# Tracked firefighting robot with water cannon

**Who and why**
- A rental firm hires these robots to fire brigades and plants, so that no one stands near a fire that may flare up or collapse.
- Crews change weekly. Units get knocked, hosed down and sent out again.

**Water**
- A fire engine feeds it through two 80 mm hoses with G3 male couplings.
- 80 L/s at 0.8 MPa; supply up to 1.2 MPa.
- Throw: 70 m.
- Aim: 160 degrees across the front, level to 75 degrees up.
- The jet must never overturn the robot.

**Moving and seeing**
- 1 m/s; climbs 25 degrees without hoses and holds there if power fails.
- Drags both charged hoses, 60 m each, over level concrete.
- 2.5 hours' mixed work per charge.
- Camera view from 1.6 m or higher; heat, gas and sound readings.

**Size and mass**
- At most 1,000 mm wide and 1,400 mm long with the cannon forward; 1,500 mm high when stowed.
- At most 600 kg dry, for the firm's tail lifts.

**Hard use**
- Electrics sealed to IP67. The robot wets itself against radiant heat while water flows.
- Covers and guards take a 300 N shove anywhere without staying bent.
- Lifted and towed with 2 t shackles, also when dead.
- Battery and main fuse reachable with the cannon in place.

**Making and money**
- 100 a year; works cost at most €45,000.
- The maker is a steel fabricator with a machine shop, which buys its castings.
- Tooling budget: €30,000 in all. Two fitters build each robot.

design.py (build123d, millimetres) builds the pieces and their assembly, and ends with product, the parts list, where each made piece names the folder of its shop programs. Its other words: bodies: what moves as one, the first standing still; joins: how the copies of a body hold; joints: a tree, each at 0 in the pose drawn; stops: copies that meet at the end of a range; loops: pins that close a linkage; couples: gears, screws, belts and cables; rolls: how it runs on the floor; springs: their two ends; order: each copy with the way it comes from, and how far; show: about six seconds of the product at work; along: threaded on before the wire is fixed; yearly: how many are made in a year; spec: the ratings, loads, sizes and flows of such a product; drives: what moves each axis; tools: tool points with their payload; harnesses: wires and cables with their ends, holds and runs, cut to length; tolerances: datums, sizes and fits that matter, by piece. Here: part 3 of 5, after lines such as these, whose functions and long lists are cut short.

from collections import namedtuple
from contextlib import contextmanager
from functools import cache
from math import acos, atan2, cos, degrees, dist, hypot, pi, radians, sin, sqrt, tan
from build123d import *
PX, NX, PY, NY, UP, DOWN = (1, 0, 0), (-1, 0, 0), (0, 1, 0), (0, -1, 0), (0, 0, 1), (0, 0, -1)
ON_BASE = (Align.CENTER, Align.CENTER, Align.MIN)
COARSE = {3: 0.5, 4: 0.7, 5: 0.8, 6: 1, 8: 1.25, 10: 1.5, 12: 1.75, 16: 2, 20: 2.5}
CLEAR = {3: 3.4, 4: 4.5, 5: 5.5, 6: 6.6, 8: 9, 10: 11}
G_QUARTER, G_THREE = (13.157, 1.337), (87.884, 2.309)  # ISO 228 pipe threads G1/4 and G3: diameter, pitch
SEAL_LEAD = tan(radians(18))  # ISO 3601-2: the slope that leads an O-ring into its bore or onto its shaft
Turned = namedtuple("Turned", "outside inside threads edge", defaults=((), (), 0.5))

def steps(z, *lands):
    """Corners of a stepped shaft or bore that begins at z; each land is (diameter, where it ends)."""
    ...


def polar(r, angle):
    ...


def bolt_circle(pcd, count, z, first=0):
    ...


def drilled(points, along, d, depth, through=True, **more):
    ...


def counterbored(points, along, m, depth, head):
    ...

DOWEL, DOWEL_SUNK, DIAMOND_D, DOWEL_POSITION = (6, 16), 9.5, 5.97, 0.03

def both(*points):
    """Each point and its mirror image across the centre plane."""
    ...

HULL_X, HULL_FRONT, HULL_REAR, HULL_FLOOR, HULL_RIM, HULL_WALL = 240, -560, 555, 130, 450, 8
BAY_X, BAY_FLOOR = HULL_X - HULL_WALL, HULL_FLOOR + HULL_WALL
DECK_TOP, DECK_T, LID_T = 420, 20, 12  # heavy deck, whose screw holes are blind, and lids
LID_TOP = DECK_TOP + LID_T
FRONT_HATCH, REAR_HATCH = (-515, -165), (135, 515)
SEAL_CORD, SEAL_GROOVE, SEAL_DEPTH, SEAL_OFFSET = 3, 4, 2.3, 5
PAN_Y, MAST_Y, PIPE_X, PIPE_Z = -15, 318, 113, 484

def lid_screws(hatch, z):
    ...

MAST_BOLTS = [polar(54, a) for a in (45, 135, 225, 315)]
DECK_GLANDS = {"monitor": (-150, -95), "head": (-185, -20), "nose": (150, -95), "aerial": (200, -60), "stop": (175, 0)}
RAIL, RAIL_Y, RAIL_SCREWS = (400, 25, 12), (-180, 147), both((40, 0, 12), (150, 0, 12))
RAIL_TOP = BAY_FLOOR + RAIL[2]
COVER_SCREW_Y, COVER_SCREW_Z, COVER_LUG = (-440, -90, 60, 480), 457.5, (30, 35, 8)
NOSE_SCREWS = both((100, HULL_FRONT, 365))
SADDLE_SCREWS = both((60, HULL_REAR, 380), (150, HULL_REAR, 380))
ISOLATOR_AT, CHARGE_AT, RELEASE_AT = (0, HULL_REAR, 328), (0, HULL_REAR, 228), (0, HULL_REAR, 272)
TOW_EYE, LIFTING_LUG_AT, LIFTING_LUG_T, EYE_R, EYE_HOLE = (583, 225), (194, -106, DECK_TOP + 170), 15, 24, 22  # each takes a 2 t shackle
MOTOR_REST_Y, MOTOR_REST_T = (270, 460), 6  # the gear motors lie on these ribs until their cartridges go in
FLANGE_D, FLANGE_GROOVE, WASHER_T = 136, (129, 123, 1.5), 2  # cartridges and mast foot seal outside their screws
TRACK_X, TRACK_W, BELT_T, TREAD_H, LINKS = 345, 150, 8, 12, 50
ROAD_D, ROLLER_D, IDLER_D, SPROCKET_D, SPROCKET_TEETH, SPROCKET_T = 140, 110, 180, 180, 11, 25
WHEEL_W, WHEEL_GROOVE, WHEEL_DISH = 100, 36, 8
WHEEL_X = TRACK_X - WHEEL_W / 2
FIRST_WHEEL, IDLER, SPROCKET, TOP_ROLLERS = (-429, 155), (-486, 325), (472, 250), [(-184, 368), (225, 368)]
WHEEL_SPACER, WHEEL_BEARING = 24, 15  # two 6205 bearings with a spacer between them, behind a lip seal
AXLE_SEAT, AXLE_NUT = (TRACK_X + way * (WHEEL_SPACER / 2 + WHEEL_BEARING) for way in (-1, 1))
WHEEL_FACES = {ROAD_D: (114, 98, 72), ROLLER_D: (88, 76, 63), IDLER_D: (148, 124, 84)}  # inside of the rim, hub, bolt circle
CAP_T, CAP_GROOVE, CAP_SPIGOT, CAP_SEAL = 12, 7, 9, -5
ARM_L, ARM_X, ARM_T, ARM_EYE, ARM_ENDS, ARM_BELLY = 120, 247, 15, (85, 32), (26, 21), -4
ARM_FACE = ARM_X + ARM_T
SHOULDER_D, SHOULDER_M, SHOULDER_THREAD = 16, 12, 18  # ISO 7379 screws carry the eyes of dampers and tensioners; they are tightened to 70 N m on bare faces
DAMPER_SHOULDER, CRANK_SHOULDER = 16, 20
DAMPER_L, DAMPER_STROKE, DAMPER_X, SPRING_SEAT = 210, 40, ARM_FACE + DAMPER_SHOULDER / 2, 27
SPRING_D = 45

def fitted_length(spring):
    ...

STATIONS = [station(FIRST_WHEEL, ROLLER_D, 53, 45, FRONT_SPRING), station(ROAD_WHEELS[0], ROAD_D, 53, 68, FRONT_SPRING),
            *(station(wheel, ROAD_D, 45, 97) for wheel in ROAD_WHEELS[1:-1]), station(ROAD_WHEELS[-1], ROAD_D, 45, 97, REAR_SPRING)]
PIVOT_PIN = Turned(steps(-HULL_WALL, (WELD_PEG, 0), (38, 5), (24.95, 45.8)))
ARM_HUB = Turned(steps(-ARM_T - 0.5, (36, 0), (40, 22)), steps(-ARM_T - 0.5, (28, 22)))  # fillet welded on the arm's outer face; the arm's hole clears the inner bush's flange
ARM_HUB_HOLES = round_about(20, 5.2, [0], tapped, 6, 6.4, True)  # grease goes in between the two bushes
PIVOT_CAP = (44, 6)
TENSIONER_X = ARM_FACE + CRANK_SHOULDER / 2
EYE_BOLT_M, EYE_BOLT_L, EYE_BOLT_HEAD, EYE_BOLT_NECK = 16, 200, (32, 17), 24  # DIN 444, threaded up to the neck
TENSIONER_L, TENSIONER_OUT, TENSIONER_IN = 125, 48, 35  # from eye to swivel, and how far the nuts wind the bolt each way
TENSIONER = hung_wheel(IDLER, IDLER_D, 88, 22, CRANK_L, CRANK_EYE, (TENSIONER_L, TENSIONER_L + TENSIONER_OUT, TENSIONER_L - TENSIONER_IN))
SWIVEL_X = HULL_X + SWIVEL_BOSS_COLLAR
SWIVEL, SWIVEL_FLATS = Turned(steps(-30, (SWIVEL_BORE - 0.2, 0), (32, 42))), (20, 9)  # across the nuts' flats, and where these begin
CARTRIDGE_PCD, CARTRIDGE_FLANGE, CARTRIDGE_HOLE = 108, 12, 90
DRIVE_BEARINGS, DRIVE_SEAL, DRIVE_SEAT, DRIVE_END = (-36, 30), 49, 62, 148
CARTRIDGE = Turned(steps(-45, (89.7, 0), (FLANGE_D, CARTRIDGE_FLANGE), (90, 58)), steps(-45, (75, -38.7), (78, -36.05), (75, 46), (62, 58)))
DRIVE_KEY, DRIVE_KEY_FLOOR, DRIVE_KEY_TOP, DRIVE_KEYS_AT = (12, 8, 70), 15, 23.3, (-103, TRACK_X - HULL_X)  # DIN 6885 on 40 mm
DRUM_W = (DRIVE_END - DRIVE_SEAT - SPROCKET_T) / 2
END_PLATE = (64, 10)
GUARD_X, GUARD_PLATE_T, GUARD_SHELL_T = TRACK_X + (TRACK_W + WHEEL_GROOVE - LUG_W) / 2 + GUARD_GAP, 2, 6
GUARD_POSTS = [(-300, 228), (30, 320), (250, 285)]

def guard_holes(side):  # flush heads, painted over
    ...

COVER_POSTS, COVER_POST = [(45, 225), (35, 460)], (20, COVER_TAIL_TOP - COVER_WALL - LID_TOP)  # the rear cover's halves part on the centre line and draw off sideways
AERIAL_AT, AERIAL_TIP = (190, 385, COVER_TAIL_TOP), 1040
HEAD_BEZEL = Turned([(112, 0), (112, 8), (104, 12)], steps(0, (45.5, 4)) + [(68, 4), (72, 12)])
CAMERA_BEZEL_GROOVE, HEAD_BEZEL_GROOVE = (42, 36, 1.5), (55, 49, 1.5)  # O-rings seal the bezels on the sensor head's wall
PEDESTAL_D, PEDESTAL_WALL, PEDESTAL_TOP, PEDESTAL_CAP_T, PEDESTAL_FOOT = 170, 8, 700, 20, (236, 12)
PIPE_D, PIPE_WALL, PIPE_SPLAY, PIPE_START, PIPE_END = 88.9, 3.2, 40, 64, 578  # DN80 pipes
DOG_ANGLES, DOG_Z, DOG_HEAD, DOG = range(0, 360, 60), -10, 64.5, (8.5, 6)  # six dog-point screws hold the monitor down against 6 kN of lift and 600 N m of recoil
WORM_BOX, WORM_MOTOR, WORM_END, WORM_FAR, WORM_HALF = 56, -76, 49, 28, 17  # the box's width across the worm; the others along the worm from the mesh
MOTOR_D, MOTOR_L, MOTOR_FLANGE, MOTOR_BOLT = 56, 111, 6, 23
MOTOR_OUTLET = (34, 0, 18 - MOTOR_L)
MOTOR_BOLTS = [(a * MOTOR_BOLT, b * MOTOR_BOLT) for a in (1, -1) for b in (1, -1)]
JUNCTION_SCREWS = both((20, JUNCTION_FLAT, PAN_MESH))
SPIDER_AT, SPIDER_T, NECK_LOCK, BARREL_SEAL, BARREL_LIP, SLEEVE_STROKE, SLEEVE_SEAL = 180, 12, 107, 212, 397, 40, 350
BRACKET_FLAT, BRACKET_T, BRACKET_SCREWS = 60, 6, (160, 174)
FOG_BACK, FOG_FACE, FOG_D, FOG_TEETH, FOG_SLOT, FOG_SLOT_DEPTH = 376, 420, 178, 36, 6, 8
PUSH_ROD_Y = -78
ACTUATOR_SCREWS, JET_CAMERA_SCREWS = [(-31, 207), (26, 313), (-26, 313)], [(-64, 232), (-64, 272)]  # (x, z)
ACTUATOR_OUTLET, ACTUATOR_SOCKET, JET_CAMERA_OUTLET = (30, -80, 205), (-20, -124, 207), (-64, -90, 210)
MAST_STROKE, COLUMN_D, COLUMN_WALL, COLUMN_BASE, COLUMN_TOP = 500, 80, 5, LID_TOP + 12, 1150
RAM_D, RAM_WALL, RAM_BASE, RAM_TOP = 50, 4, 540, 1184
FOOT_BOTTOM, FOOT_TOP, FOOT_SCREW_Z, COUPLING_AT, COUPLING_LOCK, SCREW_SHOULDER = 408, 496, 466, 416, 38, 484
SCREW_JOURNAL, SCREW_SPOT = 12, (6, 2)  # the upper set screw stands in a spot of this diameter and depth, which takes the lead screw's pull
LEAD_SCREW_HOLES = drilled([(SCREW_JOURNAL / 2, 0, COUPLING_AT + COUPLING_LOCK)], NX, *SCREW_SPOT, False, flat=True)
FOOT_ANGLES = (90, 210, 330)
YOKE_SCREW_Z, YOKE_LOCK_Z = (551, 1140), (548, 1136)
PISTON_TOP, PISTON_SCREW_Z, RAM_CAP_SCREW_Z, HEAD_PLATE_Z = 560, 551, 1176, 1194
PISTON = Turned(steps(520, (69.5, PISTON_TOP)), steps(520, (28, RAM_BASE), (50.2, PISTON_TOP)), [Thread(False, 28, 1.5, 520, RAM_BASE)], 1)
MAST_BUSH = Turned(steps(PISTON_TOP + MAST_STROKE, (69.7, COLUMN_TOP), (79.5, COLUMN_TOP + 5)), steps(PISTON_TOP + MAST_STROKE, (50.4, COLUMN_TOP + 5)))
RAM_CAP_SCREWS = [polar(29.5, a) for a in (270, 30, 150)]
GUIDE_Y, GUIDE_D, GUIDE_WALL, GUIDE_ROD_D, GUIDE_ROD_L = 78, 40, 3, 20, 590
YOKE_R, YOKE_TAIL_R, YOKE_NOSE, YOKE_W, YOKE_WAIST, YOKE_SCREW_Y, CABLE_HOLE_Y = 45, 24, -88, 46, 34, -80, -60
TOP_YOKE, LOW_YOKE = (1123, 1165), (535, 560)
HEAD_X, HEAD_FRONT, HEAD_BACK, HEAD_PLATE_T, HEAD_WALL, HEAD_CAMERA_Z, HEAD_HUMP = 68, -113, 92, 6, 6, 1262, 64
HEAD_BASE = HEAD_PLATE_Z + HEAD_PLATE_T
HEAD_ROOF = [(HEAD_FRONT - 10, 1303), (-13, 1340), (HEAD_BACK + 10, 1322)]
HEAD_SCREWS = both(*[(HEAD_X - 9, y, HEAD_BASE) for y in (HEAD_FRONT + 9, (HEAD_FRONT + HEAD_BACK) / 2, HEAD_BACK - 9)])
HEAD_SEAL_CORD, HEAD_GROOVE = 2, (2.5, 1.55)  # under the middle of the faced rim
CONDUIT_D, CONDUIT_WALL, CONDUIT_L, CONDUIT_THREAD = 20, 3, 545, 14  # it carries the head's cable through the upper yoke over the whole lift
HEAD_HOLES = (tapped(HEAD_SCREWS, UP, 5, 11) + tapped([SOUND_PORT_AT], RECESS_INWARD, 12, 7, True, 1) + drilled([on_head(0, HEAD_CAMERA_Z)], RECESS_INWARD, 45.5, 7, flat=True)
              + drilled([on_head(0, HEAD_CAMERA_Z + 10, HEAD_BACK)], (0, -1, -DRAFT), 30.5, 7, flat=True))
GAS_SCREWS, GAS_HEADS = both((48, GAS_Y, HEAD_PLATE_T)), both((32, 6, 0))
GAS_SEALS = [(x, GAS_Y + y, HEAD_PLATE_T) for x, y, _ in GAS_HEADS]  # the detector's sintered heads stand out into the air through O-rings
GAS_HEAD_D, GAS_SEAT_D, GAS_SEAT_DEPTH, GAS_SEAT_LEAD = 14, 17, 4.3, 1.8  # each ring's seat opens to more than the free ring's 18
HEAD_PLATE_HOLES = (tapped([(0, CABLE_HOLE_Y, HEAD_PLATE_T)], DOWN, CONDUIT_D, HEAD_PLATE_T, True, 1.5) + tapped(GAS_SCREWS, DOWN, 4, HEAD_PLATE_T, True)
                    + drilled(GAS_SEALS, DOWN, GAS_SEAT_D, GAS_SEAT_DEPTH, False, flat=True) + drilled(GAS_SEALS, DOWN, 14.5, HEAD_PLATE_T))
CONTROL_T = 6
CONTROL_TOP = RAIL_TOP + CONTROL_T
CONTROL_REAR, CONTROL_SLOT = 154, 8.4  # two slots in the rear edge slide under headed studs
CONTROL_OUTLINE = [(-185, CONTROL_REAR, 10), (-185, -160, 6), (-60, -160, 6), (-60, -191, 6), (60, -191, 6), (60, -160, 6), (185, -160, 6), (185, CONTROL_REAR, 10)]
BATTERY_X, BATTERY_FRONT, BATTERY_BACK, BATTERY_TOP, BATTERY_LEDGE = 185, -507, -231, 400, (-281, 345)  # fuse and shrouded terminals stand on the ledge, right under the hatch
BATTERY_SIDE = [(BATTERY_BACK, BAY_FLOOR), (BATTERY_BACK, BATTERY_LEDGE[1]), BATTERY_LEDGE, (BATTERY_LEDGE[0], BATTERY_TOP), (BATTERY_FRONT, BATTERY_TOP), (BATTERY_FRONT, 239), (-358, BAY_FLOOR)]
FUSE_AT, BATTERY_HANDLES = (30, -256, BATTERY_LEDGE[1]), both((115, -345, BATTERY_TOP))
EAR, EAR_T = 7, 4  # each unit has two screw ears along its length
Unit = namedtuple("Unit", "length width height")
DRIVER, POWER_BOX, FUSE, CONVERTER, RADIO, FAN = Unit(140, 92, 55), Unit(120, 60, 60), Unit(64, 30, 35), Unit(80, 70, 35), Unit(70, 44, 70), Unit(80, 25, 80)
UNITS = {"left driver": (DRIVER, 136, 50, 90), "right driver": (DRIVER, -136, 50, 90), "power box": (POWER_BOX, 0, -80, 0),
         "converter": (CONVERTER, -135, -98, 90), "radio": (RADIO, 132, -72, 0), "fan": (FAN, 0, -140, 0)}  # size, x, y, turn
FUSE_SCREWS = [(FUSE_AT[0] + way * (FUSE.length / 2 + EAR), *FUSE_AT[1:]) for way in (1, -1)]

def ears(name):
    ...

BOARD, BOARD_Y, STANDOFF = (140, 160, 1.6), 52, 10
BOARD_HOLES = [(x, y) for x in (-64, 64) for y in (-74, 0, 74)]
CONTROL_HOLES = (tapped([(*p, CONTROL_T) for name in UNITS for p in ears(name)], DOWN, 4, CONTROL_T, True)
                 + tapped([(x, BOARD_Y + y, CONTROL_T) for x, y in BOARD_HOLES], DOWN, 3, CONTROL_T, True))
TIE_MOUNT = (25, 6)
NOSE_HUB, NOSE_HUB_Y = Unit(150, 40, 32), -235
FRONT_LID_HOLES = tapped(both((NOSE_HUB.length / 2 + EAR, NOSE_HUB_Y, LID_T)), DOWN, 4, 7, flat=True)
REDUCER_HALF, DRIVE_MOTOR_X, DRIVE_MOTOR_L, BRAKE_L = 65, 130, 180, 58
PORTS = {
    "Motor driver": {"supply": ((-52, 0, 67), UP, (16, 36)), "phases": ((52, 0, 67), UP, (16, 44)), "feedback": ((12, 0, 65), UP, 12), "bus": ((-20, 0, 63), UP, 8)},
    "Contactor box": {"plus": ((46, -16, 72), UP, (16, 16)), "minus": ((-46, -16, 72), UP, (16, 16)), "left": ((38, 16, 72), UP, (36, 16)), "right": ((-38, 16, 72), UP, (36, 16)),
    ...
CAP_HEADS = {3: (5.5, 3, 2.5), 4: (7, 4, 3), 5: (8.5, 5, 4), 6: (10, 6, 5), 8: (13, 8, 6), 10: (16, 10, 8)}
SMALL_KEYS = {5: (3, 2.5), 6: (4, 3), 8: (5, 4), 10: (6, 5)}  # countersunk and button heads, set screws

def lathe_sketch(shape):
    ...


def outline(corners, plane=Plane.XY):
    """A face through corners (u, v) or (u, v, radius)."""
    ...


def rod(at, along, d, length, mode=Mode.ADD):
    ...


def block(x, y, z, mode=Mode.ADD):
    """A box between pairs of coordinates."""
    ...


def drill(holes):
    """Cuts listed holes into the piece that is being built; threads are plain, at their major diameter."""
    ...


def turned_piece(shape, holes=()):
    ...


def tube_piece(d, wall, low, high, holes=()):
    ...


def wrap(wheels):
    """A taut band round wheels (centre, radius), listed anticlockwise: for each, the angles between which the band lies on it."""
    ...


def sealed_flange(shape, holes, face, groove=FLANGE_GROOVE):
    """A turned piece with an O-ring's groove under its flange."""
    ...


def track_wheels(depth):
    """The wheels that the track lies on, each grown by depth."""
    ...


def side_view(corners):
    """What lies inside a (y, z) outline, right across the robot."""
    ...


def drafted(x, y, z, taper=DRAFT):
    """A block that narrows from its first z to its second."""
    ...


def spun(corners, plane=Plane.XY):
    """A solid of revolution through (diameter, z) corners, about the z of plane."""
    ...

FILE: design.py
@cache
def head_form(wall):
    """The sensor head's skin or, with a wall, the room in it."""
    x, y = (wall - HEAD_X, HEAD_X - wall), (HEAD_FRONT + wall, HEAD_BACK - wall)
    with BuildPart() as form:
        add(drafted(x, y, (HEAD_BASE, HEAD_BASE + 160)))
        if not wall:
            fillet([e for e in form.edges() if abs(e.tangent_at(0).Z) > 0.9], 6)
        roof = side_view([(HEAD_ROOF[0][0], HEAD_BASE), *[(v, z - 1.1 * wall) for v, z in HEAD_ROOF], (HEAD_ROOF[-1][0], HEAD_BASE)])
        hump = Solid.make_cylinder(HEAD_HUMP - wall, 110, Plane((0, HEAD_FRONT - 5, HEAD_CAMERA_Z + 3), z_dir=PY))
        add(roof + hump, mode=Mode.INTERSECT)
        if wall:  # posts for the screws
            add([spun([(15, 0), (14, 16), (6, 20)], Plane((x + x / abs(x), y + y / abs(y), z))) for x, y, z in HEAD_SCREWS], mode=Mode.SUBTRACT)
    return form.part


def make_sensor_head():
    with BuildPart() as head:
        add(head_form(0))
        add(head_form(HEAD_WALL), mode=Mode.SUBTRACT)
        drill(HEAD_HOLES)
    return head.part


def head_sketch(inset):
    with BuildSketch() as sketch:
        with Locations((0, (HEAD_FRONT + HEAD_BACK) / 2)):
            RectangleRounded(2 * (HEAD_X - inset), HEAD_BACK - HEAD_FRONT - 2 * inset, 8 - inset)
    return sketch.sketch


def make_head_plate():
    width, depth = HEAD_GROOVE
    with BuildPart() as plate:
        with BuildSketch():
            add(head_sketch(0))
            with Locations(*RAM_CAP_SCREWS, *[p[:2] for p in HEAD_SCREWS]):
                Circle(CLEAR[5] / 2, mode=Mode.SUBTRACT)
            with Locations((0, GUIDE_Y)):
                Circle(CLEAR[8] / 2, mode=Mode.SUBTRACT)
        extrude(amount=HEAD_PLATE_T)
        groove = head_sketch((HEAD_WALL - width) / 2) - head_sketch((HEAD_WALL + width) / 2)
        extrude(groove.moved(Pos(0, 0, HEAD_PLATE_T)), amount=-depth, mode=Mode.SUBTRACT)
        drill(HEAD_PLATE_HOLES)
        with Locations(*GAS_SEALS):
            add(spun([(GAS_SEAT_D, -GAS_SEAT_LEAD), (GAS_SEAT_D + 2 * GAS_SEAT_LEAD * SEAL_LEAD, 0)]), mode=Mode.SUBTRACT)
    return plate.part


def make_cable_conduit():
    with BuildPart() as conduit:
        add(tube_piece(CONDUIT_D, CONDUIT_WALL, -CONDUIT_L, CONDUIT_THREAD - 2))
        rod((0, 0, -CONDUIT_L), UP, 16, CONDUIT_THREAD, Mode.SUBTRACT)
    return conduit.part


def make_head_bezel():
    return sealed_flange(HEAD_BEZEL, (), 0, HEAD_BEZEL_GROOVE)


# ================================================================ Electrics
def make_control_plate():
    with BuildPart() as plate:
        with BuildSketch():
            add(outline(CONTROL_OUTLINE))
            with Locations(*[(x, RAIL_Y[0]) for x, _, _ in RAIL_SCREWS[:2]]):
                Circle(3.5, mode=Mode.SUBTRACT)
            with Locations(*[(x, CONTROL_REAR) for x, _, _ in RAIL_SCREWS[:2]]):
                SlotCenterToCenter(2 * (CONTROL_REAR - RAIL_Y[1] + 1), CONTROL_SLOT, rotation=90, mode=Mode.SUBTRACT)
                Rectangle(11, 11, rotation=45, mode=Mode.SUBTRACT)  # lead-in
        extrude(amount=CONTROL_T)
        drill(CONTROL_HOLES)
    return plate.part


def make_controller_board():
    with BuildPart() as board:
        with BuildSketch():
            Rectangle(*BOARD[:2])
            with Locations(*BOARD_HOLES):
                Circle(1.6, mode=Mode.SUBTRACT)
        extrude(amount=BOARD[2])
    return board.part


# ================================================================ Standard parts and bought units
def hexagon(across, z, height, mode=Mode.ADD):
    with BuildSketch(Plane.XY.offset(z)) as sketch:
        RegularPolygon(across / 2, 6, major_radius=False)
    extrude(sketch.sketch, amount=height, mode=mode)


def screw_piece(m, length, head, key, socket_depth):
    with BuildPart() as screw:
        add(spun([(0.8 * m, -length), (m, 0.1 * m - length), *head]))
        hexagon(key, head[-1][1], -socket_depth, Mode.SUBTRACT)
    return screw.part


def make_cap_screw(m, length):
    d, high, key = CAP_HEADS[m]
    return screw_piece(m, length, [(m, 0), (d, 0), (d, 0.9 * high), (0.9 * d, high)], key, 0.55 * m)


def make_countersunk_screw(m, length):
    return screw_piece(m, length, [(m, -0.62 * m), (2.24 * m, 0)], SMALL_KEYS[m][0], 0.4 * m)


def make_button_screw(m, length):
    d = 9.5 if m == 5 else 1.75 * m
    return screw_piece(m, length, [(m, 0), (d, 0), (d, 0.08 * m), (0.8 * d, 0.35 * m), (0.8 * m, 0.55 * m)], SMALL_KEYS[m][0], 0.33 * m)


def make_set_screw(m, length):
    return screw_piece(m, length, [(m, 0)], SMALL_KEYS[m][1], 0.45 * m)


def make_dog_screw():
    with BuildPart() as screw:
        revolve(lathe_sketch(Turned(steps(-25, (DOG[0], DOG[1] - 25), (12, 0)))), Axis.Z)
        hexagon(6, 0, -6, Mode.SUBTRACT)
    return screw.part


def make_dowel(size=DOWEL):
    return turned_piece(Turned(steps(0, size)))


def make_diamond_pin():
    """Its head is relieved along x and bears on two lands 1.5 wide: with 0.03 of play across them, its hole may lie 0.06 off along x."""
    with BuildPart() as pin:
        add(turned_piece(Turned(steps(0, (DOWEL[0], DOWEL_SUNK - 0.5), (DIAMOND_D, DOWEL[1])))))
        with BuildSketch(Plane.XY.offset(DOWEL_SUNK - 0.5)):
            Circle(DOWEL[0])
            Polygon((2, 0), (0, 4.6), (-2, 0), (0, -4.6), align=None, mode=Mode.SUBTRACT)
        extrude(amount=DOWEL[1], mode=Mode.SUBTRACT)
    return pin.part


def shoulder_screw(length):
    return screw_piece(SHOULDER_M, length + SHOULDER_THREAD, steps(-length, (SHOULDER_M, -length), (SHOULDER_D - 0.02, 0), (24, 10))[1:], 8, 6.6)


def make_shoulder_screw():
    return shoulder_screw(DAMPER_SHOULDER)


def make_crank_screw():
    return shoulder_screw(CRANK_SHOULDER)


def make_tensioner_bolt():
    d, width = EYE_BOLT_HEAD
    with BuildPart() as bolt:
        add(spun([(EYE_BOLT_M, 0), (EYE_BOLT_M, EYE_BOLT_L - 1.5), (EYE_BOLT_M - 3, EYE_BOLT_L)]))
        rod((-width / 2, 0, 0), PX, d, width)
        rod((-width / 2, 0, 0), PX, EYE_BOLT_M + 0.04, width, Mode.SUBTRACT)
    return bolt.part


def make_plate_stud():
    with BuildPart() as stud:
        add(spun(steps(-9, (6, 0), (8, CONTROL_T + 0.15), (13, CONTROL_T + 3.25))))
        block((-0.8, 0.8), (-7, 7), (CONTROL_T + 1.65, CONTROL_T + 4), Mode.SUBTRACT)
    return stud.part


def make_nut(m, across, high, collar=0):
    with BuildPart() as nut:
        hexagon(across, 0, high)
        add(spun([(across, 0), (1.2 * across, 0.1 * across), (1.2 * across, high - 0.1 * across), (across, high)]) if high > 0.3 * across else spun(steps(0, (1.13 * across, high))), mode=Mode.INTERSECT)
        if collar:
            add(spun([(0.94 * across, high), (0.8 * across, high + collar)]))
        rod((0, 0, 0), UP, m, high + collar, Mode.SUBTRACT)
    return nut.part


def make_ring(inside, outside, width):
    return tube_piece(outside, (outside - inside) / 2, 0, width)


def make_slotted_nut(m, outside, high):
    with BuildPart() as nut:
        add(make_ring(m, outside, high))
        with PolarLocations(outside / 2, 4):
            Box(5, 6, high, align=ON_BASE, mode=Mode.SUBTRACT)
    return nut.part


def make_inner_ring(bore, outside, width):
    return make_ring(bore, bore + 0.32 * (outside - bore), width)


def make_outer_ring(bore, outside, width):
    """With its balls and seals, which lie a little below the faces."""
    gap, land = bore + 0.32 * (outside - bore) + 0.6, bore + 0.7 * (outside - bore)
    return turned_piece(Turned(steps(0, (outside, width)), steps(0, (land, 0.3), (gap, width - 0.3), (land, width)), edge=0))


def make_flanged_bush(bore, outside, length, flange):
    return turned_piece(Turned(steps(1.5 - length, (outside, 0), (flange, 1.5)), steps(1.5 - length, (bore + 0.06, 1.5)), edge=0))


def make_o_ring(bore, cord):
    with BuildPart() as ring:
        Torus((bore + cord) / 2, cord / 2)
    return ring.part


def make_cord_seal(sketch, cord):
    path = sketch.wire()
    with BuildPart() as seal:
        with BuildSketch(Plane(path @ 0, z_dir=path % 0)):
            Circle(cord / 2)
        sweep(path=path)
    return seal.part


def make_circlip(inside, groove, thickness):
    with BuildPart() as clip:
        add(make_ring(inside, groove, thickness))
        block((0, groove), (-groove / 8, groove / 8), (0, thickness), Mode.SUBTRACT)
    return clip.part


def make_key(key):
    with BuildPart() as piece:
        with BuildSketch(Plane.YZ):
            SlotOverall(key[2], key[0], rotation=90)
        extrude(amount=key[1])
    return piece.part


def make_grease_nipple():
    with BuildPart() as nipple:  # DIN 71412 A, M6
        add(spun([(4.8, -5.5), (6, -4.9), (6, 3), (4.9, 4.4), (4.9, 5.8), (6.5, 6.8), (6.5, 7.9), (3.2, 10.5)]))
        hexagon(7, 0, 3)
    return nipple.part


def make_standoff():
    with BuildPart() as standoff:
        hexagon(5.5, 0, STANDOFF)
        rod((0, 0, 0), DOWN, 3, 6)
        rod((0, 0, STANDOFF), DOWN, 3, 7, Mode.SUBTRACT)
    return standoff.part


def damper_eye(z):
    width = DAMPER_SHOULDER - 0.4
    rod((-width / 2, 0, z), PX, 23, width)  # 28 over its corners: the preload nut's core passes
    rod((-width / 2, 0, z), PX, SHOULDER_D + 0.06, width, Mode.SUBTRACT)


def make_damper_body():
    with BuildPart() as body:
        add(spun(steps(8, (15, 15), (30, 34), (28, 135))))
        damper_eye(0)
        add(spun(steps(60, (22, 129), (10.1, 135))), mode=Mode.SUBTRACT)
    return body.part


def make_damper_rod():
    seat = DAMPER_L - SPRING_SEAT
    with BuildPart() as piston:
        add(spun(steps(119, (21.9, 129), (10, 135 + DAMPER_STROKE), (29, seat), (SPRING_D, seat + 4), (15, DAMPER_L - 8))))
        damper_eye(DAMPER_L)
    return piston.part


def sockets(unit):
    for at, out, size in PORTS[unit].values():
        if isinstance(size, tuple):
            block((at[0] - size[0] / 2, at[0] + size[0] / 2), (at[1] - size[1] / 2, at[1] + size[1] / 2), (at[2] - 13, at[2]))
        else:
            rod(at, -Vector(out), size, 12)


def rounded_block(x, y, z, r):
    extrude(outline([(x[0], y[0], r), (x[1], y[0], r), (x[1], y[1], r), (x[0], y[1], r)], Plane.XY.offset(z[0])), amount=z[1] - z[0])


def make_drive_reducer():
    with BuildPart() as case:
        rounded_block((-REDUCER_HALF, REDUCER_HALF), (-REDUCER_HALF, REDUCER_HALF), (-170, -50), 10)
        rod((0, 0, -50), UP, 2 * REDUCER_HALF - 2, 50 - HULL_WALL)
        add(spun(steps(-170, (60.2, -48), (CARTRIDGE.outside[0][0] + 0.1, 0))), mode=Mode.SUBTRACT)
        rod((0, 0, -125.05), UP, 100.4, 30.1, Mode.SUBTRACT)
        drill(drilled(bolt_circle(CARTRIDGE_PCD, 6, -HULL_WALL), DOWN, 8, 20))
    return case.part


def make_drive_output():
    with BuildPart() as hollow_shaft:
        add([tube_piece(60, 10, -168, -52), tube_piece(100, 25, -125, -95)])  # with the last wheel of the gearbox
        block((0, DRIVE_KEY_TOP), (-DRIVE_KEY[0] / 2, DRIVE_KEY[0] / 2), (-170, -50), Mode.SUBTRACT)
    return hollow_shaft.part


def make_drive_motor():
    with BuildPart() as motor:
        with BuildSketch(Plane.XZ):
            RectangleRounded(120, 2 * REDUCER_HALF, 22)
        extrude(amount=DRIVE_MOTOR_L)
        rounded_block((-38, 38), (-110, -50), (REDUCER_HALF, 104), 5)  # terminal box
        sockets("Drive motor")
    return motor.part


def make_drive_brake():
    with BuildPart() as brake:
        add(turned_piece(Turned(steps(0, (110, 42), (64, BRAKE_L)), edge=1)))
        sockets("Drive brake")
    return brake.part


def make_gear_motor(length=MOTOR_L):
    with BuildPart() as motor:
        add(spun([(40, -length), (MOTOR_D - 4, 4 - length), (MOTOR_D - 2, 12 - length), (MOTOR_D - 2, -50), (MOTOR_D, -49), (MOTOR_D, -MOTOR_FLANGE), (31.98, -MOTOR_FLANGE), (31.98, 3.9)]))
        rounded_block((-WORM_BOX / 2, WORM_BOX / 2), (-WORM_BOX / 2, WORM_BOX / 2), (-MOTOR_FLANGE, 0), 5)
        add(spun(steps(-10, (12.2, 1), (28.5, 4))), mode=Mode.SUBTRACT)
        drill(drilled([(*p, 0) for p in MOTOR_BOLTS], DOWN, CLEAR[4], MOTOR_FLANGE))
        rod(MOTOR_OUTLET, NX, 12, 14)
    return motor.part


def make_gear_motor_shaft():
    with BuildPart() as shaft:
        rod((0, 0, -10), UP, 12, 40)
        block((5.5, 7), (-6, 6), (8, 30), Mode.SUBTRACT)
    return shaft.part


def make_nozzle_actuator():
    top = -BRACKET_FLAT - BRACKET_T
    with BuildPart() as case:
        rounded_block((-38, 38), (-134, top), (215, 305), 8)
        block((-38, -22), (top - EAR_T, top), (200, 215))
        block((-33, 33), (top - EAR_T, top), (305, 321))
        add(spun(steps(250, (18, 260 + SLEEVE_STROKE), (12.1, 305)), Plane((0, PUSH_ROD_Y, 0))), mode=Mode.SUBTRACT)
        drill(drilled([(x, top, z) for x, z in ACTUATOR_SCREWS], NY, CLEAR[5], EAR_T))
        rod((12, -110, 215), DOWN, 40, 60)  # motor
        rod(ACTUATOR_OUTLET, UP, 9, 10)
        rod(ACTUATOR_SOCKET, UP, 8, 8)
    return case.part


def make_nozzle_actuator_rod():
    return turned_piece(Turned(steps(250, (17.9, 260), (12, FOG_BACK), (8, FOG_BACK + 12))))


def make_jet_camera():
    top, x = -BRACKET_FLAT - BRACKET_T, JET_CAMERA_SCREWS[0][0]
    with BuildPart() as camera:
        rounded_block((x - 24, x + 24), (top - 48, top), (220, 284), 14)
        rod((x, top - 24, 284), UP, 42, 8)
        rod((x, top - 24, 290), UP, 30, 2, Mode.SUBTRACT)
        rod(JET_CAMERA_OUTLET, UP, 9, 10)
        drill(drilled([(u, top, z) for u, z in JET_CAMERA_SCREWS], NY, 5, 9))
    return camera.part


def make_lead_screw():
    with BuildPart() as screw:
        add(spun(steps(COUPLING_AT + 26, (SCREW_JOURNAL, SCREW_SHOULDER), (16, RAM_BASE + MAST_STROKE + 20))))
        drill(LEAD_SCREW_HOLES)
    return screw.part


def make_lead_nut():
    with BuildPart() as nut:
        hexagon(36, 0, -14)
        rod((0, 0, 0), UP, 28, 18)
        rod((0, 0, -14), UP, 16.1, 32, Mode.SUBTRACT)
    return nut.part


def make_panel_unit(head, stem, length, back=()):
    """A unit that a nut holds in a hole: its head, as (diameter, z) corners, stands on the wall."""
    # The gasket that comes under each such head is not drawn
    with BuildPart() as unit:
        add(spun([*back, (stem, -length), (stem, 0), *head]))
    return unit.part


def make_head_camera():
    with BuildPart() as camera:
        add(make_panel_unit([(66, 0), (66, 5), (60, 6), (34, 6), (32, 8)], 45, 38))
        with PolarLocations(23.5, 12):  # its ring of infrared lamps
            add(spun([(8, 6), (7, 7.2), (4, 8)]))
    return camera.part


def make_stop_button():
    return make_panel_unit([(22, 0), (22, 18), (38, 18), (38, 34), (32, 37)], 16, 30)


def make_aerial():
    return make_panel_unit([(20, 0), (20, 3), (9, 5), (8, 26), (4.5, 30), (2.5, AERIAL_TIP - AERIAL_AT[2])], 16, 14, steps(-22, (6, -14)))


def make_isolator():
    with BuildPart() as switch:
        add(spun([(42, -52), (42, -20), (45, -20), (45, 0), (62, 0), (62, 6), (36, 8), (36, 16)]))
        rounded_block((-6, 6), (-26, 26), (16, 32), 4)
        for at, out, d in PORTS["Isolator"].values():
            rod(at, UP, d - 3, 11)
    return switch.part


def make_gland(cable):
    with BuildPart() as gland:
        add(spun([(16, -10), (16, 0), (15, 0), (15, 7), (17.3, 7), (17.3, 16), (12, 21)]))
        hexagon(18, 0, 5)
        hexagon(18, 6, 7.5)
        rod((0, 0, -10), UP, cable, 31, Mode.SUBTRACT)
    return gland.part


def make_hose_coupling():
    with BuildPart() as coupling:  # the claw face of an 80 mm fire hose coupling
        revolve(lathe_sketch(Turned(steps(-15, (G_THREE[0], 0), (104, 12), (96, 20), (112, 44)), steps(-15, (74, 36), (90, 44)), edge=1)), Axis.Z)
        for side in (1, -1):
            block((-16, 16), (side * 46, side * 53), (44, 58))
            block((-16, 16), (side * 41, side * 46), (53, 58))
        block((-30, 30), (21, 24), (-12, 30))  # the check flap, drawn fixed and open
    return coupling.part


def make_curtain_nozzle():
    with BuildPart() as nozzle:
        add(spun(steps(-8, (G_QUARTER[0], 0), (12, 18))))
        hexagon(15, 0, 6)
        rod((0, 0, -8), UP, 4, 20, Mode.SUBTRACT)
        block((-8, 8), (-3, 8), (10, 14), Mode.SUBTRACT)
    return nozzle.part


def make_spray_nozzle():
    with BuildPart() as nozzle:
        rod((0, 0, 0), DOWN, G_QUARTER[0], 12)
        hexagon(15, 0, 4)
        add(spun([(5, -12), (5, 2.5), (10, 4)]), mode=Mode.SUBTRACT)
    return nozzle.part


def make_pressure_transmitter():
    with BuildPart() as transmitter:
        add(spun(steps(-10, (G_QUARTER[0], 0), (19, 36))))
        hexagon(22, 0, 8)
        sockets("Pressure transmitter")
    return transmitter.part


def make_relief_valve():
    with BuildPart() as valve:
        add(spun(steps(-5.5, (6, 0), (7, 7))))
        hexagon(8, 0, 4)
    return valve.part


def make_drain_cock():
    with BuildPart() as cock:
        rod((0, 0, 0), DOWN, G_QUARTER[0], 9)
        hexagon(19, 0, 32)
        block((-4, 4), (8, 20), (8, 30))
        for z, way in ((-9, UP), (32, DOWN)):
            rod((0, 0, z), way, 8, 15, Mode.SUBTRACT)
    return cock.part


def make_box_unit(name, size):
    with BuildPart() as unit:
        rounded_block((-size.length / 2, size.length / 2), (-size.width / 2, size.width / 2), (0, size.height), 4)
        Box(size.length + 4 * EAR, min(size.width - 10, 40), EAR_T, align=ON_BASE)
        drill(drilled(both((size.length / 2 + EAR, 0, EAR_T)), DOWN, CLEAR[4], EAR_T))
        sockets(name)
    return unit.part


def make_fan():
    with BuildPart() as fan:
        add(make_box_unit("Fan", FAN))
        with BuildSketch(Plane.XZ):
            with Locations((0, FAN.height / 2)):
                Circle(36)
                Circle(15, mode=Mode.SUBTRACT)
                with PolarLocations(25, 7):
                    Rectangle(26, 7, mode=Mode.SUBTRACT)
        extrude(amount=FAN.width, both=True, mode=Mode.SUBTRACT)
    return fan.part


def make_battery():
    with BuildPart() as battery:
        extrude(outline(BATTERY_SIDE, Plane.YZ), amount=BATTERY_X, both=True)
        for x, _, _ in RAIL_SCREWS[2:]:
            block((x - 25, x + 25), (BATTERY_BACK, RAIL_Y[0] + 11), (RAIL_TOP, CONTROL_TOP))
            rod((x, RAIL_Y[0], RAIL_TOP), UP, 7, CONTROL_T, Mode.SUBTRACT)
        for at, out, _ in PORTS["Battery"].values():
            with Locations((*tuple(Vector(at) - Vector(out) * 22)[:2], BATTERY_LEDGE[1])):
                Box(32, 32, 38, align=ON_BASE)
        sockets("Battery")
        with BuildSketch(*[Plane(at) for at in BATTERY_HANDLES]):  # two handles, folded flat
            RectangleRounded(60, 120, 14)
            RectangleRounded(40, 100, 4, mode=Mode.SUBTRACT)
        extrude(amount=10)
        drill(drilled(FUSE_SCREWS, DOWN, 4, 9))
    return battery.part


def make_battery_pad():
    with BuildPart() as pad:
        Box(300, 60, DECK_TOP - BATTERY_TOP + 10, align=ON_BASE)
    return pad.part


def make_monitor_junction():
    with BuildPart() as box:
        rounded_block((-32, 32), (-24, 24), (0, 30), 5)
        drill(counterbored([(x, 0, 30) for x, _, _ in JUNCTION_SCREWS], DOWN, 4, 30, 25))
        sockets("Monitor junction")
    return box.part


def make_gas_detector():
    with BuildPart() as detector:
        add(make_box_unit("Gas detector", Unit(82, 40, 44)))
        tip, lead = -HEAD_PLATE_T - 10, 2.5
        with Locations(*GAS_HEADS):
            add(spun([(GAS_HEAD_D - 2 * lead * SEAL_LEAD, tip), *steps(tip + lead, (GAS_HEAD_D, 0))]))
    return detector.part


def make_tie_mount():
    side, high = TIE_MOUNT
    with BuildPart() as mount:
        Box(side, side, 2, align=ON_BASE)
        Box(12, 7, high, align=ON_BASE)
        block((-3, 3), (-4, 4), (2, high - 1.8), Mode.SUBTRACT)
    return mount.part


def make_sound_port():
    return turned_piece(Turned(steps(-5, (12, 0), (16, 4))))

# ================================================================ Where each copy sits, what it moves with, and when it goes in
PLACES, BODIES, JOINS, JOINTS, STOPS, LOOPS, COUPLES, SPRINGS, ORDER = {}, {"frame": []}, [], [], [], [], [], [], []
BENCHES = [ORDER]
SIDES = {"left": 1, "right": -1}


def put(piece, place, body="frame"):
    PLACES.setdefault(piece, []).append(place)
    name = f"{piece}-{len(PLACES[piece])}"
    BODIES.setdefault(body, []).append(name)
    return name


def place_of(copy):
    piece, _, number = copy.rpartition("-")
    return PLACES[piece][int(number) - 1]


def point(place, at=(0, 0, 0)):
    return [round(v, 3) for v in (place * Pos(*at)).position]


def way(place, along=UP):
    return [round(v, 6) for v in ((place * Pos(*along)).position - place.position).normalized()]


def step(copies, source, travel, **more):
    BENCHES[-1].append({"put": list(copies), "from": list(source), "travel": travel, **more})


def and_on(*moves):
    """The last step's way in begins further out, by these moves."""
    last = BENCHES[-1][-1]
    source, travel = last.pop("from"), last.pop("travel")
    last["path"] = [[v * travel for v in source], *map(list, moves)]


def fit(piece, place, body="frame", source=UP, travel=60, **joins):
    """One copy in a step of its own; it comes from source, in its own frame. joins: weld="Other-1", press=[...]."""
    name = put(piece, place, body)
    step([name], way(place, source), travel)
    JOINS.extend([name, other, kind] for kind, others in joins.items() for other in ([others] if isinstance(others, str) else others))
    return name


def facing(at, out=UP, x=None):
    return Plane(at, x_dir=x, z_dir=out).location


def screws(piece, place, points, body="frame", out=UP):
    """A pattern of screws, with their heads on points."""
    step([put(piece, place * facing(p, out), body) for p in points], way(place, out), int(piece.rpartition("x")[2]) + 10)


def screw_in(piece, place, hole, body="frame"):
    """A fitting in a tapped hole of the piece that lies at place."""
    return fit(piece, place * facing(hole.at, -Vector(hole.along)), body, travel=12)


def bolts(piece, points, out=UP):
    """M10 screws, each on a washer that lies on one of the points."""
    step([put("Washer M10", facing(p, out)) for p in points], out, 10)
    screws(piece, Pos(Vector(out) * WASHER_T), points, out=out)


def radial_screws(piece, place, r, z, angles, body="frame"):
    for a in angles:
        screws(piece, place, [(*polar(r, a), z)], body, (*polar(1, a), 0))


@contextmanager
def group(name, source=UP, travel=100, **more):
    """A sub-assembly that is built on the bench and then put in whole."""
    BENCHES.append([])
    yield
    built = BENCHES.pop()
    BENCHES[-1] += [{"group": name, "steps": built}, {"put": ["@" + name], **(more if {"path", "in_place"} & set(more) else {"from": list(source), "travel": travel, **more})}]


def joint(name, kind, on, at, axis, travel=None, moves=None):
    JOINTS.append({"name": name, "type": kind, "on": on, "moves": moves or name, "at": list(at), "axis": list(axis), **({"range": travel} if travel else {})})


def outward(side, x, at, turn=0):
    """A frame on the robot's side, with its z pointing out."""
    return facing((side * x, *at), (side, 0, 0), (0, *polar(1, turn)))


def upright(side, x, thickness, at=(0, 0), turn=0):
    """The frame of a flat plate that serves on both sides; x is its inner face."""
    return facing((x if side > 0 else -x - thickness, *at), PX, (0, *polar(1, turn)))


def bearing(size, place, shaft_body, case_body, source=UP, travel=80):
    rings = put(f"Bearing {size} inner ring", place, shaft_body), put(f"Bearing {size} outer ring", place, case_body)
    step(rings, way(place, source), travel)
    return rings


def seated(rings, shaft, case):
    # Seats of bearings, bushes, seals and keys, but for those in the wheels, are drawn at their nominal size. The ring that turns against the load is tight (k6 or N7);
    # the other is a push fit (h6 or H7) held between shoulders, and is listed as pressed too
    JOINS.extend([ring, seat, "press"] for pair in rings for ring, seat in zip(pair, (shaft, case)))


HERE = Location()
ROLLER_AXLES, GLANDS, TIES = {}, {}, {}


def weld_hull():
    """MAG fillet welds; the pegs of pins and posts are welded tight from inside before the deck goes on."""
    belly = fit("Belly plate", HERE)
    plates = {side: fit("Side plate", upright(side, BAY_X, HULL_WALL), source=(0, 0, side), weld=belly) for side in SIDES.values()}
    for y in RAIL_Y:
        fit("Floor rail", Pos(0, y, BAY_FLOOR), travel=330, weld=belly)
    for y in MOTOR_REST_Y:
        fit("Motor rest", facing((0, y, 0), NY, PX), source=PY, travel=330, weld=belly)
    for side, plate in plates.items():
        ROLLER_AXLES[side] = [put("Roller axle", outward(side, HULL_X, p)) for p in TOP_ROLLERS]
        studs = (ROLLER_AXLES[side] + [put(piece, outward(side, HULL_X, p)) for s in STATIONS for piece, p in (("Pivot pin", s.pivot), ("Damper boss", s.top))]
                 + [put("Pivot pin", outward(side, HULL_X, TENSIONER.pivot))] + [put("Guard post", outward(side, HULL_X, p)) for p in GUARD_POSTS])
        step(studs, (side, 0, 0), 30)
        JOINS.extend([stud, plate, "weld"] for stud in studs)
        fit("Swivel boss", facing((side * SWIVEL_X, *TENSIONER.top), (-side, 0, 0)), source=DOWN, weld=plate)
    for x, y, z in SADDLE_SCREWS:
        fit("Blind boss", facing((x, y - HULL_WALL, z), NY), travel=20, weld=belly)
    deck = fit("Deck", Pos(0, 0, DECK_TOP - DECK_T), weld=[belly, *plates.values()])
    for x, y, z in both(LIFTING_LUG_AT):
        fit("Lifting lug", facing((x - LIFTING_LUG_T / 2, y, z), PX, PY), source=PY, weld=deck)
    for side, plate in plates.items():
        for y in COVER_SCREW_Y:
            fit("Cover lug", upright(side, BAY_X - COVER_LUG[2], COVER_LUG[2], (y, COVER_SCREW_Z)), source=PY, weld=plate)


def panel_unit(piece, place, nut, wall, body="frame", travel=70):
    name = fit(piece, place, body, travel=travel)
    fit(nut, place * facing((0, 0, -wall), DOWN), body, travel=travel - 10)
    return name


def tie_mount(name, on, at, out=UP):
    TIES[name] = fit("Tie mount", facing(at, out, PY), travel=15, glue=on)


def equip_hull():
    fit("Nose panel", HERE, source=NY)
    screws("Sealing screw M8x20", Pos(0, HULL_WALL, 0), NOSE_SCREWS, out=PY)
    and_on((0, 90, 0), (0, 0, 120))
    panel_unit("Brake release socket", facing(RELEASE_AT, PY, PX), "Panel nut M20", HULL_WALL)
    panel_unit("Charging socket", facing(CHARGE_AT, PY, PX), "Panel nut M30", HULL_WALL)
    panel_unit("Isolator", facing(ISOLATOR_AT, PY, PX), "Panel nut M45", HULL_WALL, travel=80)
    GLANDS.update({name: put("Cable gland" if name == "monitor" else "Thin cable gland", Pos(*at, DECK_TOP)) for name, at in DECK_GLANDS.items()})
    step(GLANDS.values(), UP, 45)
    for name, x in (("power", 30), ("charge", -40)):
        tie_mount(name, "Deck-1", (x, 30, DECK_TOP - DECK_T), DOWN)
        and_on((0, 150, 0), (0, 0, 90))
    step([put("Plate stud", Pos(x, RAIL_Y[1], RAIL_TOP)) for x, _, _ in RAIL_SCREWS[:2]], UP, 300)
    with group("control plate", path=[[0, -20, 0], [0, 0, 95], [0, -301, 0], [0, 0, 240]]):
        fit("Control plate", Pos(0, 0, RAIL_TOP))
        board = Pos(0, BOARD_Y, CONTROL_TOP + STANDOFF)
        step([put("Standoff", board * Pos(*p, -STANDOFF)) for p in BOARD_HOLES], UP, 20)
        fit("Controller board", board)
        screws("Cap screw M3x6", board, [(*p, BOARD[2]) for p in BOARD_HOLES])
        pieces = ("Motor driver", "Motor driver", "Contactor box", "Converter", "Radio", "Fan")
        step([put(piece, Pos(x, y, CONTROL_TOP) * Rot(0, 0, turn)) for piece, (_, x, y, turn) in zip(pieces, UNITS.values())], UP, 40)
        screws("Cap screw M4x10", HERE, [(*p, CONTROL_TOP + EAR_T) for name in UNITS for p in ears(name)])
    fit("Battery", HERE, travel=330)
    screws("Cap screw M6x16", HERE, [(x, RAIL_Y[0], CONTROL_TOP) for x, _, _ in RAIL_SCREWS])
    and_on((0, 0, 300))
    fit("Main fuse", Pos(*FUSE_AT), travel=120)
    screws("Cap screw M4x10", Pos(0, 0, EAR_T), FUSE_SCREWS)
    and_on((0, 0, 100))
    fit("Battery pad", Pos(0, -445, BATTERY_TOP), glue="Battery-1")


def fit_final_drive(name, side):
    body, case = f"{name} sprocket", outward(side, HULL_X, SPROCKET)
    shaft_frame = outward(side, HULL_X, SPROCKET, wrap(track_wheels(0))[0][2])
    joint(body, "hinge", "frame", (side * TRACK_X, *SPROCKET), PX)
    motor = Pos(side * DRIVE_MOTOR_X, SPROCKET[0] - REDUCER_HALF, SPROCKET[1])
    unit = [put("Drive reducer", case), put("Drive output", shaft_frame, body), put("Drive motor", motor), put("Drive brake", motor * facing((0, -DRIVE_MOTOR_L, 0), NY, (-side, 0, 0)))]
    ORDER.append({"put": unit, "path": [[-side * 46, 0, 0], [0, -28, 0], [0, 0, 300]]})
    tie_mount(f"{name} motor", unit[2], (side * (DRIVE_MOTOR_X - 60), 320, SPROCKET[1]), (-side, 0, 0))
    tie_mount(f"{name} brake", unit[2], (side * (DRIVE_MOTOR_X - 60), 375, SPROCKET[1] - 30), (-side, 0, 0))
    with group(f"{name} cartridge", (side, 0, 0), 360):
        shaft = fit("Drive shaft", shaft_frame, body)
        rings = [bearing(6009, case * Pos(0, 0, z), body, "frame", source, 150) for z, source in zip(DRIVE_BEARINGS, (DOWN, UP))]
        cartridge = fit("Bearing cartridge", case, travel=220)
        seated(rings, shaft, cartridge)
        fit("Circlip 75", case * Pos(0, 0, DRIVE_BEARINGS[0] - 2.6), source=DOWN, travel=130)
        fit("Shaft seal", case * Pos(0, 0, DRIVE_SEAL), travel=130, press=cartridge)
        fit("O-ring 124x2", case * Pos(0, 0, FLANGE_GROOVE[2] / 2), source=DOWN, travel=170)
        for z in DRIVE_KEYS_AT:
            fit("Drive key", shaft_frame * Pos(DRIVE_KEY_FLOOR, 0, z), body, PX, press=shaft)
    screws("Sealing screw M8x35", case, bolt_circle(CARTRIDGE_PCD, 6, CARTRIDGE_FLANGE))
    fit("Sprocket drum", shaft_frame * facing((0, 0, DRIVE_SEAT + DRUM_W), DOWN, PX), body, DOWN, 130)
    fit("Sprocket", shaft_frame * Pos(0, 0, DRIVE_SEAT + DRUM_W), body, travel=100)
    fit("Sprocket drum", shaft_frame * Pos(0, 0, DRIVE_END - DRUM_W), body, travel=70)
    fit("Shaft end plate", shaft_frame * Pos(0, 0, DRIVE_END), body)
    screws("Countersunk screw M10x30", shaft_frame, [(0, 0, DRIVE_END + END_PLATE[1])], body)


def fit_wheel(body, side, at, d, axle, carrier):
    piece, place = {ROAD_D: "Road wheel", ROLLER_D: "Roller", IDLER_D: "Idler wheel"}[d], outward(side, WHEEL_X, at)
    joint(body, "hinge", carrier, (side * TRACK_X, *at), PX)
    with group(body, (side, 0, 0), 140):
        wheel = fit(piece, place, body)
        inner = bearing(6205, outward(side, AXLE_SEAT, at), carrier, body, DOWN)
        fit("Bearing spacer", outward(side, AXLE_SEAT + WHEEL_BEARING, at), carrier, travel=80)
        seated([inner, bearing(6205, outward(side, AXLE_NUT - WHEEL_BEARING, at), carrier, body)], axle, wheel)
        fit("Hub seal", place * Pos(0, 0, WHEEL_DISH + 1), body, DOWN, press=wheel)
    fit("Axle nut", outward(side, AXLE_NUT, at), carrier)
    cap = place * Pos(0, 0, WHEEL_W)
    with group(f"{body} cap", (side, 0, 0), 60):
        fit(f"{piece} cap", cap, body)
        fit("O-ring 50x2", cap * Pos(0, 0, CAP_SEAL), body, DOWN)
    screws("Cap screw M4x16", cap, bolt_circle(WHEEL_FACES[d][2], 4, CAP_T - 4, 20), body)
    return body, wheel


def fit_arm(arm, side, s, piece="Swing arm", nipple=135):
    """An arm on its pivot pin. The grease nipple, beside which the hub's weld stops, is turned from the arm's line by nipple."""
    pivot = outward(side, ARM_FACE, s.pivot, nipple - s.droop)
    joint(arm, "hinge", "frame", point(pivot), PX, s.swing)
    with group(arm, (side, 0, 0), 190):
        plate = fit(piece, upright(side, ARM_X, ARM_T, s.pivot, -s.droop), arm)
        hub = fit("Arm hub", pivot, arm, weld=plate)
        axle = fit("Arm axle", outward(side, ARM_FACE, s.wheel), arm, weld=plate)
        for (_, z), out in ((ARM_HUB.outside[0], DOWN), (ARM_HUB.outside[-1], UP)):
            fit("Pivot bush", pivot * facing((0, 0, z), out), arm, press=hub)
        screw_in("Grease nipple", pivot, ARM_HUB_HOLES[0], arm)
    cap = outward(side, HULL_X + PIVOT_PIN.outside[-1][1], s.pivot)
    fit("Pivot cap", cap)
    screws("Countersunk screw M6x16", cap, [(0, 0, PIVOT_CAP[1])])
    return axle


def fit_station(name, side, label, s):
    """An arm with its damper, but for the screw that ties the damper to the hull."""
    arm, damper, piston = (f"{name} {part} {label}" for part in ("arm", "damper", "damper rod"))
    axle, sag = fit_arm(arm, side, s), s.spring.sag
    top = facing((side * DAMPER_X, *s.top), (0, s.eye[0] - s.top[0], s.eye[1] - s.top[1]), PX)
    joint(damper, "hinge", "frame", point(top), PX)
    joint(piston, "slide", damper, point(top), way(top, DOWN), [-sag, DAMPER_STROKE - sag])
    LOOPS.append({"between": [piston, arm], "at": [side * DAMPER_X, *s.eye], "axis": list(PX)})
    with group(damper, (side, 0, 0), 190):
        pair = [put("Damper body", top, damper), put("Damper rod", top * Pos(0, 0, -sag), piston)]
        step(pair, UP, 10)
        spring = fit(s.spring.piece, top * Pos(0, 0, SPRING_SEAT), source=DOWN, travel=200)
        fit("Preload nut", top * facing((0, 0, SPRING_SEAT), DOWN), damper)
    SPRINGS.append({"copy": spring, "from": [damper, point(top, (0, 0, SPRING_SEAT))], "to": [piston, point(top, (0, 0, SPRING_SEAT + fitted_length(s.spring)))]})
    STOPS.extend({"joint": arm, "at": at, "between": pair} for at in s.swing)
    pin_dampers(side, [s.eye], arm)
    return axle, arm


def pin_dampers(side, eyes, body="frame"):
    step([put("Shoulder screw", outward(side, ARM_FACE + DAMPER_SHOULDER, p), body) for p in eyes], (side, 0, 0), 50)


def fit_tensioner(name, side):
    """The idler's crank and its eye bolt. The front nut winds the idler forward, and the rear one locks it with 50 N m. Peg, eye and thread are greased."""
    crank, swivel, bolt, nuts = (f"{name} {part}" for part in ("idler crank", "tensioner swivel", "tensioner bolt", "tensioner nuts"))
    axle = fit_arm(crank, side, TENSIONER, "Idler crank", -50)
    eye, top = ((side * TENSIONER_X, *p) for p in (TENSIONER.eye, TENSIONER.top))
    line = facing(top, Vector(top) - Vector(eye), PX)
    with group(f"{name} tensioner", (side, 0, 0), 230):
        post = fit("Tensioner swivel", facing((side * SWIVEL_X, *TENSIONER.top), (side, 0, 0), way(line)), swivel)
        seats = [line * facing((0, 0, end * SWIVEL_FLATS[0] / 2), (0, 0, end), PY) for end in (-1, 1)]
        with group(bolt, way(line, DOWN), 100):
            screw = fit("Tensioner bolt", line * Pos(0, 0, -TENSIONER_L), bolt)
            front = fit("Tensioner nut", seats[0], nuts, DOWN, 110)
        rear = fit("Tensioner nut", seats[1], nuts, travel=80)
    fit("Crank screw", outward(side, ARM_FACE + CRANK_SHOULDER, TENSIONER.eye), crank)
    joint(swivel, "hinge", "frame", top, PX)
    joint(bolt, "slide", swivel, top, way(line), [-TENSIONER_OUT, TENSIONER_IN])
    joint(nuts, "hinge", swivel, top, way(line))
    JOINTS[-1]["holds_by"] = [rear, post]
    COUPLES.extend({"follows": nuts, "drive": bolt, "ratio": -360 / COARSE[EYE_BOLT_M], "between": [nut, screw]} for nut in (front, rear))
    LOOPS.append({"between": [bolt, crank], "at": list(eye), "axis": list(PX)})
    return axle, crank


def fit_running_gear(name, side):
    arms = [fit_station(name, side, k, s) for k, s in enumerate(STATIONS, 1)]
    pin_dampers(side, [s.top for s in STATIONS])
    crank = fit_tensioner(name, side)
    wheels = [fit_wheel(f"{name} wheel {k}", side, s.wheel, s.d, *arm) for k, (s, arm) in enumerate(zip(STATIONS, arms), 1)]
    wheels += [fit_wheel(f"{name} top roller {k + 1}", side, at, ROLLER_D, ROLLER_AXLES[side][k], "frame") for k, at in enumerate(TOP_ROLLERS)]
    wheels += [fit_wheel(f"{name} idler", side, IDLER, IDLER_D, *crank)]
    belt = facing((side * TRACK_X, 0, 0), PX, PY)
    # The crank is wound back 34 degrees, and the first two wheels and the last are strapped up: that frees 80 of the band.
    # It is hooked over sprocket and road wheels, and wound onto the idler, which takes 37, by turning the sprocket. Then it is tensioned.
    with group(f"{name} track", in_place="wound"):
        track = fit("Track", belt, travel=2 * TRACK_W, overmould=fit("Track cords", belt))
    COUPLES.extend({"follows": body, "drive": f"{name} sprocket", "between": [wheel, f"Sprocket-{track[-1]}"], "belt": track} for body, wheel in wheels)


def fit_guard(name, side):
    fit("Guard plate", upright(side, GUARD_X, GUARD_PLATE_T), source=(0, 0, side))
    shell = facing((side * (GUARD_X + GUARD_PLATE_T), 0, 0), (side, 0, 0), (0, side, 0))
    fit(f"{name.title()} guard", shell)
    screws("Guard screw M6x20", shell, [hole.at for hole in guard_holes(side)])


MAST = Pos(0, MAST_Y, 0)


def build_mast():
    joint("mast lift", "slide", "frame", point(MAST, (0, 0, COLUMN_TOP)), UP, [0, MAST_STROKE], "mast head")
    joint("mast screw", "hinge", "frame", point(MAST, (0, 0, FOOT_TOP)), UP)
    foot = fit("Mast foot", MAST)
    rings = bearing(6201, MAST * Pos(0, 0, SCREW_SHOULDER - 10), "mast screw", "frame")
    fit("Circlip 32", MAST * Pos(0, 0, SCREW_SHOULDER))
    fit("Mast shaft seal", MAST * Pos(0, 0, SCREW_SHOULDER + 4.5), press=foot)
    screw, nut = put("Lead screw", MAST, "mast screw"), put("Lead nut", MAST * Pos(0, 0, PISTON.outside[0][1]), "mast head")
    step([screw, nut], UP, 60)
    seated([rings], screw, foot)
    COUPLES.append({"follows": "mast screw", "drive": "mast lift", "ratio": -360 / 4, "between": [screw, nut], "unit": True})
    motor = MAST * Pos(0, 0, FOOT_BOTTOM)
    with group("mast motor", DOWN, 80):
        step([put("Mast motor", motor * Rot(0, 0, -90)), put("Mast motor shaft", motor, "mast screw")], UP, 10)
        fit("Mast coupling", MAST * Pos(0, 0, COUPLING_AT), "mast screw")
        radial_screws("Set screw M5x6", MAST, 11.5, COUPLING_AT + 10, [0], "mast screw")
    screws("Cap screw M4x16", motor, [(*p, -MOTOR_FLANGE) for p in MOTOR_BOLTS], out=DOWN)
    fit("Set screw M5x6", MAST * facing((SCREW_JOURNAL / 2 - SCREW_SPOT[1] + 6, 0, COUPLING_AT + COUPLING_LOCK), PX), "mast screw", travel=70)
    radial_screws("Set screw M8x10", MAST, 34, COUPLING_AT + COUPLING_LOCK, [0])  # plugs the key's way in
    fit("O-ring 124x2", MAST * Pos(0, 0, LID_TOP + FLANGE_GROOVE[2] / 2), source=DOWN, travel=150)
    fit("Mast slider", MAST, "mast head", travel=560)  # on the nut's thread, with thread lock
    fit("Mast ram", MAST, "mast head", travel=540)
    radial_screws("Cap screw M4x10", MAST, 29.75, PISTON_SCREW_Z, (0, 180), "mast head")
    fit("Mast column", MAST, travel=760)
    radial_screws("Cap screw M6x16", MAST, COLUMN_D / 2, FOOT_SCREW_Z, FOOT_ANGLES)
    fit("Lower yoke", MAST, travel=670)
    fit("Guide tube", MAST * Pos(0, GUIDE_Y, 0), travel=660)
    fit("Mast bush", MAST, travel=140)
    top = fit("Upper yoke", MAST, travel=80)
    fit("Guide bush", MAST * Pos(0, GUIDE_Y, TOP_YOKE[1]), press=top)
    fit("Mast wiper", MAST * Pos(0, 0, TOP_YOKE[1] - 7.5), press=top)
    radial_screws("Set screw M5x5", MAST, YOKE_R, YOKE_LOCK_Z[0], (0, 180))
    radial_screws("Set screw M5x10", MAST, MAST_BUSH.outside[0][0] / 2 + 10, YOKE_LOCK_Z[1], (0, 180))  # through the column's wall: they take the lift's upper stop
    fit("Ram cap", MAST, "mast head")
    radial_screws("Cap screw M4x10", MAST, 29.75, RAM_CAP_SCREW_Z, (0, 180), "mast head")


def close_lids():
    """Main fuse and battery terminals lie right under the front lid. With the battery lifted out and two screws undone, the control plate draws forward and comes out there too.
    The rear lid, over the gear motors, lifts only after the waterway."""
    seal = Pos(0, 0, DECK_TOP + SEAL_DEPTH / 2)
    with group("rear lid", UP, 200):
        plate = fit("Rear lid", Pos(0, 0, DECK_TOP))
        for at in both(*[(*p, LID_TOP) for p in COVER_POSTS]):
            fit("Cover post", Pos(*at), weld=plate)
        fit("Rear lid seal", seal, source=DOWN)
        for name, at in (("aerial", (188, 215)), ("stop front", (168, 170)), ("stop rear", (180, 526)), ("head", (-12, 200))):
            tie_mount(name, "Rear lid-1", (*at, LID_TOP))
        with group("mast", UP, 160):
            build_mast()
        screws("Sealing screw M8x20", MAST, [(*p, COLUMN_BASE) for p in MAST_BOLTS])
    with group("front lid", UP, 60):
        fit("Front lid", Pos(0, 0, DECK_TOP))
        fit("Front lid seal", seal, source=DOWN)
        tie_mount("nose", "Front lid-1", (0, -393, LID_TOP))
        fit("Nose junction", Pos(0, NOSE_HUB_Y, LID_TOP))
        screws("Cap screw M4x10", Pos(0, 0, DECK_TOP + EAR_T), [hole.at for hole in FRONT_LID_HOLES])
    screws("Cap screw M8x20", HERE, lid_screws(FRONT_HATCH, LID_TOP) + lid_screws(REAR_HATCH, LID_TOP))


PEDESTAL = Pos(0, PAN_Y, PEDESTAL_TOP)
INLETS = [facing((side * PIPE_X, PIPE_END, PIPE_Z), PY, DOWN) for side in SIDES.values()]
